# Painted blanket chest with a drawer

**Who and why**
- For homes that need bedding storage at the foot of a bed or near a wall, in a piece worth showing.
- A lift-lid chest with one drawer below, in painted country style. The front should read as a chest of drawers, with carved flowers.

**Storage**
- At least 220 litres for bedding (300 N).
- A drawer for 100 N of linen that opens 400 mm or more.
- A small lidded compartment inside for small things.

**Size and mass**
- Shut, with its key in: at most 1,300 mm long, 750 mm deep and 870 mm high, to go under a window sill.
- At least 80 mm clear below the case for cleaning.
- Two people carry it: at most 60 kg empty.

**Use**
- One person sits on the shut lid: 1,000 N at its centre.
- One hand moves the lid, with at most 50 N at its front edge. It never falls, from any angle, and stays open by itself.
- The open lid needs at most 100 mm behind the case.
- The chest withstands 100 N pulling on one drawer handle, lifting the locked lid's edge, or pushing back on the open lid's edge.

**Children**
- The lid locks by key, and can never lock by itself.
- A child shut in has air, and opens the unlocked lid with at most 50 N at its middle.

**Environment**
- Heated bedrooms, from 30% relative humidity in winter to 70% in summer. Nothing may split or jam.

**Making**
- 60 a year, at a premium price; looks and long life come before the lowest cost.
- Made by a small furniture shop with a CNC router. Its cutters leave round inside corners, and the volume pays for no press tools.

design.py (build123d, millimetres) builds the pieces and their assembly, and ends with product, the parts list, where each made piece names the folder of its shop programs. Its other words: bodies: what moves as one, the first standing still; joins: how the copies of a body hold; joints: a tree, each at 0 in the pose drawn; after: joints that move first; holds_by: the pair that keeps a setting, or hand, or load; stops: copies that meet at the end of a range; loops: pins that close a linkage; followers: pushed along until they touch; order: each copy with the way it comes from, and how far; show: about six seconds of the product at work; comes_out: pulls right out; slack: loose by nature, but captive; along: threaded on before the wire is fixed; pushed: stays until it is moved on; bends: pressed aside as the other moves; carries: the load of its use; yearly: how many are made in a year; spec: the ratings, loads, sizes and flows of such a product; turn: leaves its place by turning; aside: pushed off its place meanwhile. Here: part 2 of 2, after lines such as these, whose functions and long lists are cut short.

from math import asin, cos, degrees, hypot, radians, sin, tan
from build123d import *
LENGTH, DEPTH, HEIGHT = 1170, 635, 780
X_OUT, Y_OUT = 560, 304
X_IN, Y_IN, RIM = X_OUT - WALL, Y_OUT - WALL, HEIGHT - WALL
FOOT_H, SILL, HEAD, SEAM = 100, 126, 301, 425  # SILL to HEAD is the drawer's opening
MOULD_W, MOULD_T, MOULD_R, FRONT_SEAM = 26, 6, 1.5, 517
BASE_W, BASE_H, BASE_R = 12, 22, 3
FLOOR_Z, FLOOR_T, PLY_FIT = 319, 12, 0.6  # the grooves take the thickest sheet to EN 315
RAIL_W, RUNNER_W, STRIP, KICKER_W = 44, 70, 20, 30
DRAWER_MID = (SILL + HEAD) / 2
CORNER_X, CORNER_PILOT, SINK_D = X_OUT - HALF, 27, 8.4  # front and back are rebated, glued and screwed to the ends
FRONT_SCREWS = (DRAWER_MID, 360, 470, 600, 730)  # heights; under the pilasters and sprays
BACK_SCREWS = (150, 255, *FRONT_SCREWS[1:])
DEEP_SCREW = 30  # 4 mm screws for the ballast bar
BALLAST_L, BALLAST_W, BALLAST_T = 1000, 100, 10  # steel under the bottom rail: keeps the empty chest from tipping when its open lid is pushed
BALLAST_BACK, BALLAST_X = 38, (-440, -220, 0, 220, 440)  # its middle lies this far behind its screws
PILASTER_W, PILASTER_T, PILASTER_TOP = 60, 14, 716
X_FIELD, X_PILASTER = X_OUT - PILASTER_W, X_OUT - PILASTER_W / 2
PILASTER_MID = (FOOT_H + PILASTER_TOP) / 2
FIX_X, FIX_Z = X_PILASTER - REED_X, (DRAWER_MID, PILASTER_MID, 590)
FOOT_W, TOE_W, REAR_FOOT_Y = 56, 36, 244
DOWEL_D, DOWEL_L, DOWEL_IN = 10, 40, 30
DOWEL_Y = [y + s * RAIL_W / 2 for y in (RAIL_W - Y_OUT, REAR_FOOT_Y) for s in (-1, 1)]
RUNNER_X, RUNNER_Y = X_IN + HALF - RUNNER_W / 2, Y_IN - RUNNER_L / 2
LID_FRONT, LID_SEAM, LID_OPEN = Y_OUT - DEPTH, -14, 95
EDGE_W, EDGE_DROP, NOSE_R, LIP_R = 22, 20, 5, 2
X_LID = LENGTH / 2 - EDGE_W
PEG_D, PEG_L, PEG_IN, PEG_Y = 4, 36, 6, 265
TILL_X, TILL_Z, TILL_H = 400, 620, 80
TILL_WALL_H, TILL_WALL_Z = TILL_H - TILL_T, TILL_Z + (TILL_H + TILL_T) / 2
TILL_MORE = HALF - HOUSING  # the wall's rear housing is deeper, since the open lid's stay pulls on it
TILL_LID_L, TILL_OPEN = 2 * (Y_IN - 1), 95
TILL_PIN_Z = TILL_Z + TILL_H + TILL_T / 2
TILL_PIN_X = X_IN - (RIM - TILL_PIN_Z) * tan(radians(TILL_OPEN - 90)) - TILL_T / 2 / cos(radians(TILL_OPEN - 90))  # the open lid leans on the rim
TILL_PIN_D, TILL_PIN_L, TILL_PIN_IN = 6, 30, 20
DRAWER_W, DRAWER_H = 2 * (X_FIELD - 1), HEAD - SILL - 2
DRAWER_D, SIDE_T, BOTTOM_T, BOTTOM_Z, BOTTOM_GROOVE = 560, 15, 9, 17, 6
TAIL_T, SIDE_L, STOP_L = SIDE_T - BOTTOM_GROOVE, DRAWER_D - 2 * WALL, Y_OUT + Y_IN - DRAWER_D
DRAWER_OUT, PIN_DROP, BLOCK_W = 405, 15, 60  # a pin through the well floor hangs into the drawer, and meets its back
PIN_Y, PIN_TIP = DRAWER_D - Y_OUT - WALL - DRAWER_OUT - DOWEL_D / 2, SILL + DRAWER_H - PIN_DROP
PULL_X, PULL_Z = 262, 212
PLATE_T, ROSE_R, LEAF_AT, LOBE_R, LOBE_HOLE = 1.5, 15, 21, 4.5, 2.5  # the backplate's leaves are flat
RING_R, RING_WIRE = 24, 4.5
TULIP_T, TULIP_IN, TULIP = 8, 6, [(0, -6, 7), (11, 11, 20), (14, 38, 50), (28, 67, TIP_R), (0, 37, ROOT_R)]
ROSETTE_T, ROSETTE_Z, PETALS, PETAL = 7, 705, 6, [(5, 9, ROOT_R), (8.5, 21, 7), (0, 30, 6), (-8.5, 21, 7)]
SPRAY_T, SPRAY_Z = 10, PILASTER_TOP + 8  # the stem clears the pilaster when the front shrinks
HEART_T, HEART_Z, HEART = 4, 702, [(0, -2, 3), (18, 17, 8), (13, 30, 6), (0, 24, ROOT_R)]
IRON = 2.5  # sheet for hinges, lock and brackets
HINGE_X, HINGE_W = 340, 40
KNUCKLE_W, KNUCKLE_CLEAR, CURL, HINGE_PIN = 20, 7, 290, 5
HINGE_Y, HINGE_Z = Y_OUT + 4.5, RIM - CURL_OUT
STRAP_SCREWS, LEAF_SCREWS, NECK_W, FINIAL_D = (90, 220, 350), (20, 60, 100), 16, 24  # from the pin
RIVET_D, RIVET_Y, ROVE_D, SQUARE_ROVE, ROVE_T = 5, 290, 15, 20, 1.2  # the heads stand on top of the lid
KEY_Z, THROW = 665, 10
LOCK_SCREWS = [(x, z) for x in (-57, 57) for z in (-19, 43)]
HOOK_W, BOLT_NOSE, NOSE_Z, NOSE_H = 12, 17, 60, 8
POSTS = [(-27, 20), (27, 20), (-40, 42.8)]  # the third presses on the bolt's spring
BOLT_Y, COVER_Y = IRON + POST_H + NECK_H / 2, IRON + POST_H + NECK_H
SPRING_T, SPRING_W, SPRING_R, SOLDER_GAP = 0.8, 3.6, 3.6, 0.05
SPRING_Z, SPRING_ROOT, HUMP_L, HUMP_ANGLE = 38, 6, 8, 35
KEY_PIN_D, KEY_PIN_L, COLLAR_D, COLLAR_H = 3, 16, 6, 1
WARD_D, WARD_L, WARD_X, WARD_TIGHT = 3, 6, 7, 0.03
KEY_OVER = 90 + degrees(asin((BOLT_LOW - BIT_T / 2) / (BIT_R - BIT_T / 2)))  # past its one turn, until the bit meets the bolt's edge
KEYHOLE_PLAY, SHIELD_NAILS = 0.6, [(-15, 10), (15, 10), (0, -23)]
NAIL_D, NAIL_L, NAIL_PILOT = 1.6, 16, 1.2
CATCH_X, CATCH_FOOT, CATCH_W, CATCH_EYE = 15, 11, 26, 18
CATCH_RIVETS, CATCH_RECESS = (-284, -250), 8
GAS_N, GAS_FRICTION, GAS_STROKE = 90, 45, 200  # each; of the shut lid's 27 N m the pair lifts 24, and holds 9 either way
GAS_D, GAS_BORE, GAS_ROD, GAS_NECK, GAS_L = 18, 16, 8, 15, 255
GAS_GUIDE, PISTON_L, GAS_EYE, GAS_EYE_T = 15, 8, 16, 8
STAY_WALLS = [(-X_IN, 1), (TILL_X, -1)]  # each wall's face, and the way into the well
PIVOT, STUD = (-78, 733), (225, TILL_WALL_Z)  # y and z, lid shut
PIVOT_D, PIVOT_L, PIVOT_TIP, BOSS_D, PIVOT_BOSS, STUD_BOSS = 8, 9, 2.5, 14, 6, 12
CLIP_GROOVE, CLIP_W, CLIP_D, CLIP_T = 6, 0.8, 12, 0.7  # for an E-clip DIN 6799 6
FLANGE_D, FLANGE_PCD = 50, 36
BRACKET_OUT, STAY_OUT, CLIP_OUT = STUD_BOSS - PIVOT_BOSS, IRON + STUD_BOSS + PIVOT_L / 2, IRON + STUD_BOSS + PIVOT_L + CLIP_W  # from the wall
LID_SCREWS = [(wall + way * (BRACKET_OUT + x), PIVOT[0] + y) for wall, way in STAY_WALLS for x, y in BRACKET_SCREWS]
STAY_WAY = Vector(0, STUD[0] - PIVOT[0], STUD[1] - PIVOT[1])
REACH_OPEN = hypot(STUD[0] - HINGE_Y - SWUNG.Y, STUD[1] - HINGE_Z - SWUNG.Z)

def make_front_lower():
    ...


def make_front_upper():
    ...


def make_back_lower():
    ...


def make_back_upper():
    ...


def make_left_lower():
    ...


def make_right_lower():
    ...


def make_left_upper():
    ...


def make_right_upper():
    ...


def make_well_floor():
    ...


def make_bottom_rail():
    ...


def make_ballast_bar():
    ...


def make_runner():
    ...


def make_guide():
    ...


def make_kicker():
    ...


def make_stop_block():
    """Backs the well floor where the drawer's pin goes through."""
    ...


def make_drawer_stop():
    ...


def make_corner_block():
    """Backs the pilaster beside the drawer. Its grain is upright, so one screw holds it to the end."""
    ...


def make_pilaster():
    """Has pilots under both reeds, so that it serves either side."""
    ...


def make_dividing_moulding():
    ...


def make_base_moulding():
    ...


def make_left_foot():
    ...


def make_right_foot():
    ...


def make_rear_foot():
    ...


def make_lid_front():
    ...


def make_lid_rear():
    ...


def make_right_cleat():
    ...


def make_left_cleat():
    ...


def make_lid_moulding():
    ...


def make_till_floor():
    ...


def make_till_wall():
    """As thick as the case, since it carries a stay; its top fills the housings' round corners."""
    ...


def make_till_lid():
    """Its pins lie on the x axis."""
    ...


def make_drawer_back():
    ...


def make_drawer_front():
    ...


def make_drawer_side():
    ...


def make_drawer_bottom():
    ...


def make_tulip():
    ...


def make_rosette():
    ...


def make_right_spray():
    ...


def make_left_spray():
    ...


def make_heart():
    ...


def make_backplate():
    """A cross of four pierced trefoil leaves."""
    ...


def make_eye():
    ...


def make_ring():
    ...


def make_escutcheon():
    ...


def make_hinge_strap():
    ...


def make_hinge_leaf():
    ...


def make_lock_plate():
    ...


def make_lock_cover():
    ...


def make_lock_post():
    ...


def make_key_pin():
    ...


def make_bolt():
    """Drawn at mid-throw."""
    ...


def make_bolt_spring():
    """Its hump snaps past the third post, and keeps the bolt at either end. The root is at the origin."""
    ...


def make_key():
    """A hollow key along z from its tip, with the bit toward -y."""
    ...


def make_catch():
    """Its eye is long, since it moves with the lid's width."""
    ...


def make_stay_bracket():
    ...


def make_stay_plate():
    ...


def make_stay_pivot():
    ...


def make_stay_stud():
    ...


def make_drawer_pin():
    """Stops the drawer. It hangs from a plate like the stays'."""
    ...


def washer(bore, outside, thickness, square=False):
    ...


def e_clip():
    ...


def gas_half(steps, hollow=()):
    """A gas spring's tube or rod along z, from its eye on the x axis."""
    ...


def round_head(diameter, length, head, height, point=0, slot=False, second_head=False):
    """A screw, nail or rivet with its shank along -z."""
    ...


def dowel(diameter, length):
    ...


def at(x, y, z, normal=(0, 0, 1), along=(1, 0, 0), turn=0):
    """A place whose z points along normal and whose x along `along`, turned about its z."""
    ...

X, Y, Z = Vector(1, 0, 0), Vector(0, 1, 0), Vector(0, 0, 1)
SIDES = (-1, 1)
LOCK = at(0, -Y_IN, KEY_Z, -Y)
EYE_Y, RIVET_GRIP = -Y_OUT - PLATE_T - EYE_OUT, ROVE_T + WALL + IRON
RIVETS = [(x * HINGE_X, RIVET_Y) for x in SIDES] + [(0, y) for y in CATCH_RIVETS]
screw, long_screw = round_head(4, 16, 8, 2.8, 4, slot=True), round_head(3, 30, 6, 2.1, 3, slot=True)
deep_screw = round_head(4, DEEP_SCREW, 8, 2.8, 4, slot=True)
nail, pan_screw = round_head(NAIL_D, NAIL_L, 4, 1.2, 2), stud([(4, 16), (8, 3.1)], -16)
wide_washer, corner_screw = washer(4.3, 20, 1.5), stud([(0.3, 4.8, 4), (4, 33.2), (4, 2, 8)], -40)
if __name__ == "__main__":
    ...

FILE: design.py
    tube = gas_half([(GAS_ROD - 1, GAS_NECK), (GAS_D, GAS_L - GAS_NECK)], [(GAS_BORE, GAS_L - GAS_GUIDE - GAS_NECK - 5), (GAS_ROD + 0.1, GAS_GUIDE)])
    rod = gas_half([(GAS_ROD - 1, GAS_NECK), (GAS_ROD, REACH_OPEN - GAS_L + GAS_GUIDE - GAS_NECK), (GAS_BORE - 0.1, PISTON_L)])
    tulip, rosette, pilaster, rear_foot = make_tulip(), make_rosette(), make_pilaster(), make_rear_foot()

    runner, block, side_board, post = make_runner(), make_corner_block(), make_drawer_side(), make_lock_post()
    strap, leaf = make_hinge_strap(), make_hinge_leaf()
    # Corners of the three fields that carry a tulip: height, and whether it points up
    corners = [(FRONT_SEAM + MOULD_W / 2, 1), (FRONT_SEAM - MOULD_W / 2, -1), (HEAD + MOULD_W, 1), (SILL + DRAWER_H, -1), (SILL, 1)]
    plates = [at(x, *STUD, way * X, Y) for x, way in STAY_WALLS]
    sunk = Y_OUT - (SINK_D - 8) / 2
    drawer_y = DRAWER_D / 2 - Y_OUT
    assembly = Compound(children=[
        at(0, -Y_OUT, HEAD, Y, -X) * make_front_lower(),  # Front lower-1
        at(0, -Y_OUT, FRONT_SEAM, Y, -X) * make_front_upper(),  # Front upper-1
        at(0, Y_OUT, FOOT_H, -Y) * make_back_lower(),  # Back lower-1
        at(0, Y_OUT, SEAM, -Y) * make_back_upper(),  # Back upper-1
        at(-X_OUT, 0, FOOT_H, X, Y) * make_left_lower(),  # Left lower-1
        at(-X_OUT, 0, SEAM, X, Y) * make_left_upper(),  # Left upper-1
        at(X_OUT, 0, FOOT_H, -X, -Y) * make_right_lower(),  # Right lower-1
        at(X_OUT, 0, SEAM, -X, -Y) * make_right_upper(),  # Right upper-1
        at(0, 0, FLOOR_Z) * make_well_floor(),  # Well floor-1
        at(0, RAIL_W / 2 - Y_OUT, FOOT_H) * make_bottom_rail(),  # Bottom rail-1
        at(0, RAIL_W / 2 - Y_OUT + BALLAST_BACK, FOOT_H - BALLAST_T) * make_ballast_bar(),  # Ballast bar-1
        *[at(x, RAIL_W / 2 - Y_OUT, FOOT_H - BALLAST_T, -Z) * deep_screw for x in BALLAST_X],  # Deep screw
        at(-RUNNER_X, RUNNER_Y, SILL, -Z, Y) * runner,  # Runner-1
        at(RUNNER_X, RUNNER_Y, FOOT_H, Z, Y) * runner,  # Runner-2
        *[at(s * (X_IN + X_FIELD) / 2, 0, SILL, Z, Y) * make_guide() for s in SIDES],  # Guide
        *[at(s * (X_FIELD - SIDE_T / 2), 0, HEAD, Z, Y) * make_kicker() for s in SIDES],  # Kicker
        at(0, PIN_Y, HEAD) * make_stop_block(),  # Stop block-1
        *[at(s * (X_FIELD - STRIP / 2), Y_IN - STOP_L / 2, SILL, Z, Y) * make_drawer_stop() for s in SIDES],  # Drawer stop
        *[at(s * X_FIELD, -Y_OUT, DRAWER_MID, Y, s * X) * block for s in SIDES],  # Corner block
        *[at(s * CORNER_X, -sunk, z, -Y) * corner_screw for z in FRONT_SCREWS for s in SIDES],  # Corner screw
        *[at(s * CORNER_X, sunk, z, Y) * corner_screw for z in BACK_SCREWS for s in SIDES],  # Corner screw
        *[at(s * X_PILASTER, -Y_OUT, PILASTER_MID, -Y, Z) * pilaster for s in SIDES],  # Pilaster
        *[at(s * FIX_X, -Y_IN, z, Y) * washer(3.2, 9, 0.8) for s in SIDES for z in FIX_Z],  # Pilaster washer
        *[at(s * FIX_X, 0.8 - Y_IN, z, Y) * long_screw for s in SIDES for z in FIX_Z],  # Pilaster screw
        *[at(0, -Y_OUT, z, -Y) * make_dividing_moulding() for z in (HEAD + MOULD_W / 2, FRONT_SEAM)],  # Dividing moulding
        *[at(s * X_OUT, 0, FOOT_H + BASE_H / 2, s * X, Y) * make_base_moulding() for s in SIDES],  # Base moulding
        at(-X_OUT, -Y_OUT, 0, X, Y) * make_left_foot(),  # Left foot-1
        at(X_OUT, -Y_OUT, 0, -X, -Y) * make_right_foot(),  # Right foot-1
        *[at(s * X_OUT, REAR_FOOT_Y, 0, -s * X, -s * Y) * rear_foot for s in SIDES],  # Rear foot
        *[at(s * (X_OUT - DOWEL_IN), y, FOOT_H - DOWEL_L / 2) * dowel(DOWEL_D, DOWEL_L) for s in SIDES for y in DOWEL_Y],  # Foot dowel
        *[at(s * (X_FIELD - TULIP_IN), -Y_OUT, z + up * TULIP_IN, -Y, turn=s * (90 - 45 * up)) * tulip for z, up in corners for s in SIDES],  # Tulip
        *[at(s * X_PILASTER, -Y_OUT - PILASTER_T, ROSETTE_Z, -Y) * rosette for s in SIDES],  # Rosette
        at(-X_FIELD, -Y_OUT, SPRAY_Z, -Y) * make_left_spray(),  # Left spray-1
        at(X_FIELD, -Y_OUT, SPRAY_Z, -Y) * make_right_spray(),  # Right spray-1
        at(0, -Y_OUT, HEART_Z, -Y) * make_heart(),  # Heart-1
        at(0, -Y_OUT, KEY_Z, -Y) * make_escutcheon(),  # Escutcheon-1
        *[at(x, -Y_OUT - PLATE_T, KEY_Z + z, -Y) * nail for x, z in SHIELD_NAILS],  # Nail
        *[at(s * X_PILASTER, -Y_OUT - PILASTER_T - ROSETTE_T, ROSETTE_Z, -Y) * nail for s in SIDES],  # Nail

        at((TILL_X + X_IN) / 2 - 1, 0, TILL_Z, Z, Y) * make_till_floor(),  # Till floor-1
        at(TILL_X, TILL_MORE / 2, TILL_WALL_Z, X, Y) * make_till_wall(),  # Till wall-1
        at(TILL_PIN_X, 0, TILL_PIN_Z, Z, Y) * make_till_lid(),  # Till lid-1
        *[at(TILL_PIN_X, s * (TILL_LID_L / 2 - TILL_PIN_IN), TILL_PIN_Z, s * Y) * dowel(TILL_PIN_D, TILL_PIN_L) for s in SIDES],  # Till pin
        at(0, -Y_OUT, SILL, Y, -X) * make_drawer_front(),  # Drawer front-1
        at(0, DRAWER_D - Y_OUT, SILL, -Y) * make_drawer_back(),  # Drawer back-1
        *[at(s * DRAWER_W / 2, drawer_y, SILL, -s * X, -s * Y) * side_board for s in SIDES],  # Drawer side
        at(0, drawer_y, SILL + BOTTOM_Z) * make_drawer_bottom(),  # Drawer bottom-1
        at(0, PIN_Y, PIN_TIP) * make_drawer_pin(),  # Drawer pin-1
        *[at(s * PULL_X, -Y_OUT, PULL_Z, -Y) * make_backplate() for s in SIDES],  # Backplate
        *[at(s * PULL_X, -Y_OUT - PLATE_T, PULL_Z, -Y) * make_eye() for s in SIDES],  # Eye
        *[at(s * PULL_X, EYE_Y, PULL_Z - RING_R, -Y) * make_ring() for s in SIDES],  # Ring
        *[at(s * PULL_X, -Y_IN, PULL_Z, Y) * wide_washer for s in SIDES],  # Wide washer
        *[at(s * PULL_X, 1.5 - Y_IN, PULL_Z, Y) * pan_screw for s in SIDES],  # Pull screw
        at(0, 0, RIM) * make_lid_front(),  # Lid front-1
        at(0, 0, RIM) * make_lid_rear(),  # Lid rear-1
        at(-X_LID, 0, RIM) * make_left_cleat(),  # Left cleat-1
        at(X_LID, 0, RIM) * make_right_cleat(),  # Right cleat-1
        *[at(s * (X_LID + PEG_IN), y * PEG_Y, RIM - EDGE_DROP) * dowel(PEG_D, PEG_L) for s in SIDES for y in SIDES],  # Cleat peg
        at(0, LID_FRONT + EDGE_W, RIM) * make_lid_moulding(),  # Lid moulding-1
        *[at(s * HINGE_X, HINGE_Y, HINGE_Z) * strap for s in SIDES],  # Hinge strap
        *[at(s * HINGE_X, HINGE_Y, HINGE_Z) * leaf for s in SIDES],  # Hinge leaf
        *[at(s * (HINGE_X + HINGE_W / 2), HINGE_Y, HINGE_Z, s * X, Y) * round_head(HINGE_PIN, HINGE_W, 8.75, 3, second_head=True) for s in SIDES],  # Hinge pin
        *[at(x, y, HEIGHT) * washer(5.3, ROVE_D, ROVE_T) for x, y in RIVETS if y != CATCH_RIVETS[0]],  # Rove
        at(0, CATCH_RIVETS[0], HEIGHT) * washer(5.3, SQUARE_ROVE, ROVE_T, square=True),  # Square rove-1
        *[at(x, y, HEIGHT + ROVE_T) * round_head(RIVET_D, RIVET_GRIP, 8.75, 3, second_head=True) for x, y in RIVETS],  # Lid rivet
        *[at(s * HINGE_X, HINGE_Y - y, RIM - IRON, -Z) * screw for s in SIDES for y in STRAP_SCREWS],  # Screw
        *[at(x, y, RIM - IRON, -Z) * screw for x, y in LID_SCREWS],  # Screw
        *[at(s * HINGE_X, Y_IN - IRON, HINGE_Z - z, -Y) * screw for s in SIDES for z in LEAF_SCREWS],  # Screw
        *[at(x, IRON - Y_IN, KEY_Z + z, Y) * screw for x, z in LOCK_SCREWS],  # Screw
        *[plate * place * Pos(0, 0, IRON) * screw for plate in plates for place in PolarLocations(FLANGE_PCD / 2, 3)],  # Screw
        *[at(0, PIN_Y, FLOOR_Z + FLOOR_T + IRON) * place * screw for place in PolarLocations(FLANGE_PCD / 2, 3)],  # Screw
        LOCK * make_lock_plate(),  # Lock plate-1
        LOCK * Pos(0, 0, -COVER_Y) * make_lock_cover(),  # Lock cover-1
        *[at(x, -Y_IN, KEY_Z + z, Y) * post for x, z in POSTS],  # Lock post
        at(0, COVER_Y - COLLAR_H - KEY_PIN_L - Y_IN, KEY_Z, Y) * make_key_pin(),  # Key pin-1
        at(WARD_X, COVER_Y + IRON - Y_IN, KEY_Z, -Y) * dowel(WARD_D, WARD_L),  # Ward-1

        LOCK * Pos(THROW / 2, 0, -BOLT_Y) * make_bolt(),  # Bolt-1
        LOCK * Pos(THROW / 2 + SPRING_ROOT - HOOK_W / 2, SPRING_Z + SPRING_T / 2, -BOLT_Y) * make_bolt_spring(),  # Bolt spring-1
        LOCK * Pos(0, 0, COLLAR_H + 0.1 - COVER_Y) * make_key(),  # Key-1
        at(CATCH_X + IRON, BOLT_Y - Y_IN, RIM, Z, -X) * make_catch(),  # Catch-1
        *[at(x + way * BRACKET_OUT, PIVOT[0], RIM, Z, way * X) * make_stay_bracket() for x, way in STAY_WALLS],  # Stay bracket
        *[at(x + way * (CLIP_OUT + PIVOT_TIP), *PIVOT, -way * X, Y) * make_stay_pivot() for x, way in STAY_WALLS],  # Stay pivot
        *[plate * make_stay_plate() for plate in plates],  # Stay plate
        at(0, PIN_Y, FLOOR_Z + FLOOR_T + IRON, -Z) * make_stay_plate(),  # Stay plate-3
        *[at(x + way * (CLIP_OUT + PIVOT_TIP), *STUD, -way * X, Y) * make_stay_stud() for x, way in STAY_WALLS],  # Stay stud
        *[at(x + way * STAY_OUT, *PIVOT, STAY_WAY) * tube for x, way in STAY_WALLS],  # Stay tube
        *[at(x + way * STAY_OUT, *STUD, -STAY_WAY) * rod for x, way in STAY_WALLS],  # Stay rod
        *[at(x + way * CLIP_OUT, *pin, -way * X, -Z) * e_clip() for pin in (PIVOT, STUD) for x, way in STAY_WALLS],  # Stay clip
    ])


def made(names, material, finish, **more):
    return {name: {"folder": name.lower().replace(" ", "_"), "material": material, "finish": finish, **more} for name in names.split(", ")}


def wood_screw(diameter, length):
    thread = {"male": True, "d": diameter, "pitch": -0.45 * diameter, "from": [0, 0, -IRON], "to": [0, 0, -length]}
    return {"bought": f"round head wood screw {diameter}x{length}, fully threaded", "material": "steel", "finish": IRONWORK, "threads": [thread]}


def copies(name, *numbers):
    return [f"{name}-{n}" for n in numbers]


def each(names):
    return [name if name[-1].isdigit() else name + "-1" for name in names.split(", ")]


def join(kind, piece, others):
    return [[*each(piece), other, kind] for other in each(others)]


def put(names, way, travel=60):
    return {"put": each(names) if isinstance(names, str) else names, "from": list(way), "travel": travel}


PAINT, IRONWORK, OLD_BRASS = "#8aa3ac paint", "blackened steel", "#57482b paint"
ENDS = ((1, "Left", -X), (2, "Right", X))
STAYS = [(n, end.lower(), x + way * STAY_OUT, way * X) for (n, end, _), (x, way) in zip(ENDS, STAY_WALLS)]
GAS_SPRING = {"bought": f"friction gas spring {GAS_ROD}/{GAS_D} with eyes, {REACH_OPEN:.0f} long, stroke {GAS_STROKE}, "
                        f"{GAS_N} N out and {1.3 * GAS_N:.0f} N in, friction {GAS_FRICTION} N", "material": "steel"}
LID = (each("Lid front, Lid rear, Left cleat, Right cleat, Lid moulding, Catch, Square rove") + copies("Rove", 1, 2, 3) + copies("Screw", *range(1, 13))
       + [f"{name}-{n}" for name in ("Hinge strap", "Stay bracket", "Stay pivot") for n in (1, 2)] + copies("Cleat peg", 1, 2, 3, 4) + copies("Lid rivet", 1, 2, 3, 4))

product = {
    "name": "Painted pine blanket chest",
    "yearly": 60,
    "pieces": {
        **made("Front lower, Front upper, Left lower, Left upper, Right lower, Right upper, Bottom rail, Pilaster, Dividing moulding, "
               "Base moulding, Left foot, Right foot, Rear foot, Lid front, Lid rear, Left cleat, Right cleat, Lid moulding, Drawer front, "
               "Back lower, Back upper, Corner block, Tulip, Rosette, Left spray, Right spray, Heart", "pine", PAINT),
        **made("Runner, Guide, Kicker, Drawer stop, Stop block, Till floor, Till wall, Till lid, Drawer side, Drawer back", "pine", "pine"),
        **made("Well floor, Drawer bottom", "plywood", "plywood"),
        **made("Hinge strap, Hinge leaf, Lock plate, Lock cover, Catch, Escutcheon, Stay bracket, Stay plate, Ballast bar", "mild steel S235", IRONWORK),
        **made("Lock post, Key pin, Stay pivot, Stay stud, Drawer pin", "mild steel S235", IRONWORK, set=True),
        **made("Bolt", "mild steel S235", "steel"),
        **made("Bolt spring", "spring steel", "steel", flexible=True),
        **made("Key", "alloy steel 42CrMo4", IRONWORK),
        **made("Backplate, Ring", "brass C260", OLD_BRASS),
        **made("Eye", "brass C360", OLD_BRASS),
        "Screw": wood_screw(4, 16),
        "Deep screw": wood_screw(4, DEEP_SCREW),
        "Corner screw": {"bought": "WOOD 4x40", "finish": IRONWORK},
        "Pilaster screw": wood_screw(3, 30),
        "Pilaster washer": {"bought": "washer DIN 9021 M3", "material": "steel"},
        "Nail": {"bought": f"round head nail {NAIL_D}x{NAIL_L}", "material": "steel", "finish": IRONWORK},  # driven, and held by the wood's grip
        "Foot dowel": {"bought": "beech dowel 10x40", "material": "beech", "finish": "beech"},
        "Till pin": {"bought": "beech dowel 6x30", "material": "beech", "finish": "beech"},
        "Cleat peg": {"bought": "beech dowel 4x36", "material": "beech", "finish": "beech"},
        "Hinge pin": {"bought": f"RIVET {HINGE_PIN}x{HINGE_W}", "finish": IRONWORK},
        "Lid rivet": {"bought": f"RIVET {RIVET_D}x{RIVET_GRIP:g}", "finish": IRONWORK},
        "Rove": {"bought": "washer DIN 9021 M5", "material": "steel", "finish": IRONWORK},
        "Square rove": {"bought": f"square washer 5.3x{SQUARE_ROVE}x{ROVE_T}", "material": "steel", "finish": IRONWORK},
        "Ward": {"bought": f"ISO2338 {WARD_D}x{WARD_L}"},
        "Pull screw": {"bought": "ISO7045 M4x16"},  # set with thread lock
        "Wide washer": {"bought": "mudguard washer 4.3x20x1.5", "material": "steel"},
        "Stay tube": {**GAS_SPRING, "finish": "black paint"},
        "Stay rod": {**GAS_SPRING, "finish": IRONWORK},
        "Stay clip": {"bought": f"DIN6799 {CLIP_GROOVE}"},
    },
    "bodies": {
        "case": each("Front lower"),
        "lid": LID + copies("Stay clip", 1, 2),
        "drawer": each("Drawer front, Drawer back, Drawer bottom") + copies("Tulip", 7, 8, 9, 10)
        + [f"{name}-{n}" for name in ("Drawer side", "Backplate", "Eye", "Wide washer", "Pull screw") for n in (1, 2)],
        "left ring": ["Ring-1"],
        "right ring": ["Ring-2"],
        "till lid": each("Till lid, Till pin-1, Till pin-2"),
        "key": ["Key-1"],
        "bolt": each("Bolt, Bolt spring"),
        **{f"{end} {half}": [f"Stay {half}-{n}"] for n, end, *_ in STAYS for half in ("tube", "rod")},
    },
    "joins": [
        *join("glue", "Front upper", "Front lower, Left upper, Right upper, Left spray, Right spray, Heart, Dividing moulding-2, Tulip-1, Tulip-2"),
        *join("glue", "Front lower", "Left upper, Right upper, Left lower, Right lower, Dividing moulding-1, Tulip-3, Tulip-4, Tulip-5, Tulip-6"),
        *join("glue", "Back upper", "Back lower, Left upper, Right upper"),
        *join("glue", "Back lower", "Left lower, Right lower"),
        *join("glue", "Well floor", "Front lower, Back lower, Kicker-1, Kicker-2, Stop block"),
        *join("glue", "Till wall", "Till floor, Front upper, Back upper"),
        *[j for n, end, _ in ENDS for j in (
            *join("glue", f"{end} lower", f"{end} upper, Bottom rail, Runner-{n}, Base moulding-{n}"),
            *join("glue", f"Runner-{n}", f"Guide-{n}, Drawer stop-{n}, {end} foot, Rear foot-{n}, " + ", ".join(copies("Foot dowel", 4 * n - 2, 4 * n - 1, 4 * n))),
            *join("glue", "Bottom rail", f"{end} foot, Foot dowel-{4 * n - 3}"),
            *join("glue", f"{end} foot", f"Foot dowel-{4 * n - 3}, Foot dowel-{4 * n - 2}"),
            *join("glue", f"Rear foot-{n}", f"Foot dowel-{4 * n - 1}, Foot dowel-{4 * n}"),
            *join("glue", f"Pilaster-{n}", f"Corner block-{n}, Bottom rail, Rosette-{n}"),
            *join("glue", f"{end} cleat", f"Cleat peg-{2 * n - 1}, Cleat peg-{2 * n}"),
            *join("glue", "Lid front", f"Cleat peg-{2 * n - 1}"),
            *join("glue", f"Drawer side-{n}", "Drawer front, Drawer back"),
            *join("glue", "Till lid", f"Till pin-{n}"),
            *join("stake", f"Stay pivot-{n}", f"Stay bracket-{n}"),
            *join("stake", f"Stay stud-{n}", f"Stay plate-{n}"),
            *join("stake", f"Hinge pin-{n}", f"Hinge leaf-{n}"))],
        *join("glue", "Lid front", "Lid rear, Lid moulding"),
        *join("glue", "Drawer front", "Drawer bottom, Tulip-7, Tulip-8, Tulip-9, Tulip-10"),
        *[[post, plate, "stake"] for post in copies("Lock post", 1, 2, 3) for plate in each("Lock plate, Lock cover")],
        *join("stake", "Key pin", "Lock cover"),
        *join("stake", "Drawer pin", "Stay plate-3"),
        *join("press", "Ward", "Lock cover"),
        *join("solder", "Bolt spring", "Bolt"),
    ],
    "joints": [
        {"name": "key", "type": "turn-slide", "on": "case", "moves": "key", "at": [0, -Y_IN, KEY_Z], "axis": [0, -1, 0],
         "range": {"turn": [-KEY_OVER, 360 + KEY_OVER], "slide": [0, 45]}, "comes_out": True},
        {"name": "bolt", "type": "slide", "on": "case", "moves": "bolt", "at": [0, BOLT_Y - Y_IN, KEY_Z + POSTS[0][1]], "axis": [-1, 0, 0],
         "range": [0, THROW], "holds_by": ["Bolt spring-1", "Lock post-3"]},
        {"name": "lid", "type": "hinge", "on": "case", "moves": "lid", "at": [0, HINGE_Y, HINGE_Z], "axis": [-1, 0, 0], "range": [0, LID_OPEN],
         "after": {"key.turn": 360}, "holds_by": ["Stay rod-1", "Stay tube-1"]},  # both stays hold alike
        *[joint for _, end, x, _ in STAYS for joint in (
            {"name": f"{end} stay", "type": "hinge", "on": "lid", "moves": f"{end} tube", "at": [x, *PIVOT], "axis": [1, 0, 0]},
            {"name": f"{end} stroke", "type": "slide", "on": f"{end} tube", "moves": f"{end} rod", "at": [x, *STUD], "axis": list(STAY_WAY.normalized()),
             "range": [0, REACH_OPEN - STAY_WAY.length]})],
        {"name": "till", "type": "hinge", "on": "case", "moves": "till lid", "at": [TILL_PIN_X, 0, TILL_PIN_Z], "axis": [0, 1, 0],
         "range": [0, TILL_OPEN], "after": {"key.turn": 360, "lid": LID_OPEN}, "holds_by": "hand"},
        {"name": "drawer", "type": "slide", "on": "case", "moves": "drawer", "at": [0, -Y_OUT, SILL], "axis": [0, -1, 0],
         "range": [0, DRAWER_OUT]},  # with its pin in place
        *[{"name": f"{end.lower()} ring", "type": "hinge", "on": "drawer", "moves": f"{end.lower()} ring", "at": [way.X * PULL_X, EYE_Y, PULL_Z],
           "axis": [-1, 0, 0], "slack": True} for _, end, way in ENDS],
    ],
    "loops": [{"between": [f"{end} rod", "case"], "at": [x, *STUD], "axis": [1, 0, 0]} for _, end, x, _ in STAYS],
    "followers": [{"joint": "bolt", "between": ["Bolt-1", "Key-1"], "pushed": True}],
    "bends": [["Bolt spring-1", "Lock post-3"]],
    "stops": [
        {"joint": "lid", "at": 0, "between": ["Lid front-1", "Front upper-1"]},
        *[{"joint": "lid", "at": LID_OPEN, "between": [f"Stay rod-{n}", f"Stay tube-{n}"]} for n in (1, 2)],
        *[{"joint": f"{end} stroke", "at": REACH_OPEN - STAY_WAY.length, "between": [f"Stay rod-{n}", f"Stay tube-{n}"]} for n, end, *_ in STAYS],
        {"joint": "till", "at": 0, "between": ["Till lid-1", "Till wall-1"]},
        {"joint": "till", "at": TILL_OPEN, "between": ["Till lid-1", "Right upper-1"]},
        {"joint": "drawer", "at": 0, "between": ["Drawer back-1", "Drawer stop-1"]},
        {"joint": "drawer", "at": DRAWER_OUT, "between": ["Drawer back-1", "Drawer pin-1"]},
        {"joint": "key.turn", "at": -KEY_OVER, "between": ["Key-1", "Bolt-1"]},  # the drawn-back bolt stops the other end likewise
        {"joint": "bolt", "at": 0, "between": ["Bolt-1", "Lock post-1"]},
        {"joint": "bolt", "at": THROW, "between": ["Bolt-1", "Lock post-1"]},
    ],
    "order": [
        # The case, in one gluing
        put("Front lower", Z), put("Front upper", Z),
        *[step for _, end, way in ENDS for step in (
            {"group": f"{end} end", "steps": [put(f"{end} lower", Z), put(f"{end} upper", Z)]}, put([f"@{end} end"], way))],
        put(copies("Corner screw", *range(3, 11)), -Y), put("Well floor", Y, 620), put("Till floor", Y, 620), put("Till wall", Y, 620),
        {"group": "till lid", "steps": [put("Till lid", Z), put("Till pin-1", -Y), put("Till pin-2", Y)]}, put(["@till lid"], Y, 620),
        {"group": "back", "steps": [put("Back lower", Z), put("Back upper", Z)]}, put(["@back"], Y), put(copies("Corner screw", *range(11, 23)), Y),
        # Base and ornament; then the case is painted
        put(copies("Kicker", 1, 2) + each("Stop block"), -Z, 220),
        {"group": "base", "steps": [
            put("Bottom rail", Z), put("Foot dowel-1, Foot dowel-5", -Z), put("Left foot, Right foot", -Z), put("Foot dowel-2, Foot dowel-6", Z),
            put(copies("Runner", 1, 2), Z), put(copies("Foot dowel", 3, 4, 7, 8), -Z), put(copies("Rear foot", 1, 2), -Z),
            put(copies("Guide", 1, 2), Z), put(copies("Drawer stop", 1, 2), Z)]},
        put(["@base"], -Z), put(copies("Corner block", 1, 2), -Y), put(copies("Corner screw", 1, 2), -Y),
        put(copies("Pilaster", 1, 2), -Y),
        *[{"put": copies(name, 3 * n - k), "path": [[0, 60, 0], list(-way * 200)]}
          for n, _, way in ENDS for k in range(3) for name in ("Pilaster washer", "Pilaster screw")],
        *[put(f"Base moulding-{n}", way) for n, _, way in ENDS],
        put("Dividing moulding-1, Dividing moulding-2, Left spray, Right spray, Heart", -Y),
        put(copies("Tulip", *range(1, 7)) + copies("Rosette", 1, 2), -Y), put(copies("Nail", 4, 5), -Y),
        # Ironwork: all that is peened is peened on the bench
        put("Ballast bar", -Z), put(copies("Deep screw", 1, 2, 3, 4, 5), -Z),
        put("Escutcheon", -Y), put(copies("Nail", 1, 2, 3), -Y),
        {"group": "lock", "steps": [
            put("Lock plate", Z), put(copies("Lock post", 1, 2, 3), Y),
            {"group": "bolt", "steps": [put("Bolt", Z), put("Bolt spring", -X)]}, put(["@bolt"], Y),
            {"group": "cover", "steps": [put("Lock cover", Z), put("Key pin, Ward", -Y)]}, put(["@cover"], Y)]},
        put(["@lock"], Y), put(copies("Screw", 19, 20, 21, 22), Y),
        *[step for n, _, _, way in STAYS for step in (
            {"group": f"plate {n}", "steps": [put(f"Stay plate-{n}", Z), put(f"Stay stud-{n}", way)]},
            put([f"@plate {n}"], way), put(copies("Screw", *range(20 + 3 * n, 23 + 3 * n)), way))],
        # The drawer, and the pin that stops it, while the well is open above
        {"group": "drawer", "steps": [
            put("Drawer front", Z), put("Drawer bottom", Y), put("Drawer back", Y), *[put(f"Drawer side-{n}", way) for n, _, way in ENDS],
            put(copies("Tulip", 7, 8, 9, 10) + copies("Backplate", 1, 2), -Y),
            *[step for n in (1, 2) for step in (  # ring and eye are bare here: the ring is closed, brazed, then both are lacquered
                {"group": f"pull {n}", "steps": [put(f"Ring-{n}", Z), {"put": [f"Eye-{n}"], "along": f"Ring-{n}"}]}, put([f"@pull {n}"], -Y))],
            put(copies("Wide washer", 1, 2), Y), put(copies("Pull screw", 1, 2), Y)]},
        put(["@drawer"], -Y, 620),
        {"group": "drawer pin", "steps": [put("Stay plate-3", Z), put("Drawer pin", -Z)]},
        put(["@drawer pin"], Z, 500), put(copies("Screw", 29, 30, 31), Z, 500),

        {"group": "lid", "steps": [
            put("Lid front", Z), put("Lid rear", Z), *[put(f"{end} cleat", way) for _, end, way in ENDS],
            put(copies("Cleat peg", 1, 2, 3, 4), -Z), put("Lid moulding, Catch", -Z),
            *[step for n, _, _, way in STAYS for step in (
                {"group": f"hinge {n}", "steps": [put(f"Hinge leaf-{n}", Z), put(f"Hinge strap-{n}", Z), put(f"Hinge pin-{n}", -way)]}, put([f"@hinge {n}"], -Z),
                {"group": f"bracket {n}", "steps": [put(f"Stay bracket-{n}", Z), put(f"Stay pivot-{n}", way)]}, put([f"@bracket {n}"], -Z))],
            put(copies("Screw", *range(1, 13)), -Z), put(copies("Rove", 1, 2, 3) + each("Square rove"), Z), put(copies("Lid rivet", 1, 2, 3, 4), Z)]},
        {**put(["@lid"], Z, 130), "aside": {c: [-THROW, 0, 0] for c in each("Bolt, Bolt spring")}},
        # With the lid propped open
        put(copies("Screw", *range(13, 19)), -Y),
        *[step for n, _, _, way in STAYS for step in (put(f"Stay tube-{n}, Stay rod-{n}", way), put(copies("Stay clip", n, n + 2), Z, 12))],
        put("Key", -Y),
    ],
    "show": [
        {"move": {"key.turn": 360}, "seconds": 1.2},
        {"move": {"lid": LID_OPEN}, "seconds": 1.6},
        {"move": {"till": TILL_OPEN, "left ring": 60, "right ring": 60}, "seconds": 0.8},
        {"move": {"drawer": 350}, "seconds": 1.4},
        {"move": {"left ring": 0, "right ring": 0}, "seconds": 0.6},
    ],
    # A sitter on the shut lid, bedding in the well, linen in the drawer
    "carries": [{"on": ["Lid front-1", "Lid rear-1"], "newtons": 1000}, {"on": ["Well floor-1"], "newtons": 300}, {"on": ["Drawer bottom-1"], "newtons": 100}],
    "spec": {
        "size": [LENGTH, None, HEIGHT],
        "work": [{"drive": "key.turn", "by": "finger", "out": "bolt", "travel": 8, "newtons": 5}],
        "loads": [{"joint": "lid", "newtons": 100}, {"joint": "till", "newtons": 100}, {"joint": "key.turn", "newton_metres": 1.5},
                  {"on": "Ring-2", "newtons": 100, "way": [0, -1, 0]}],
    },
}
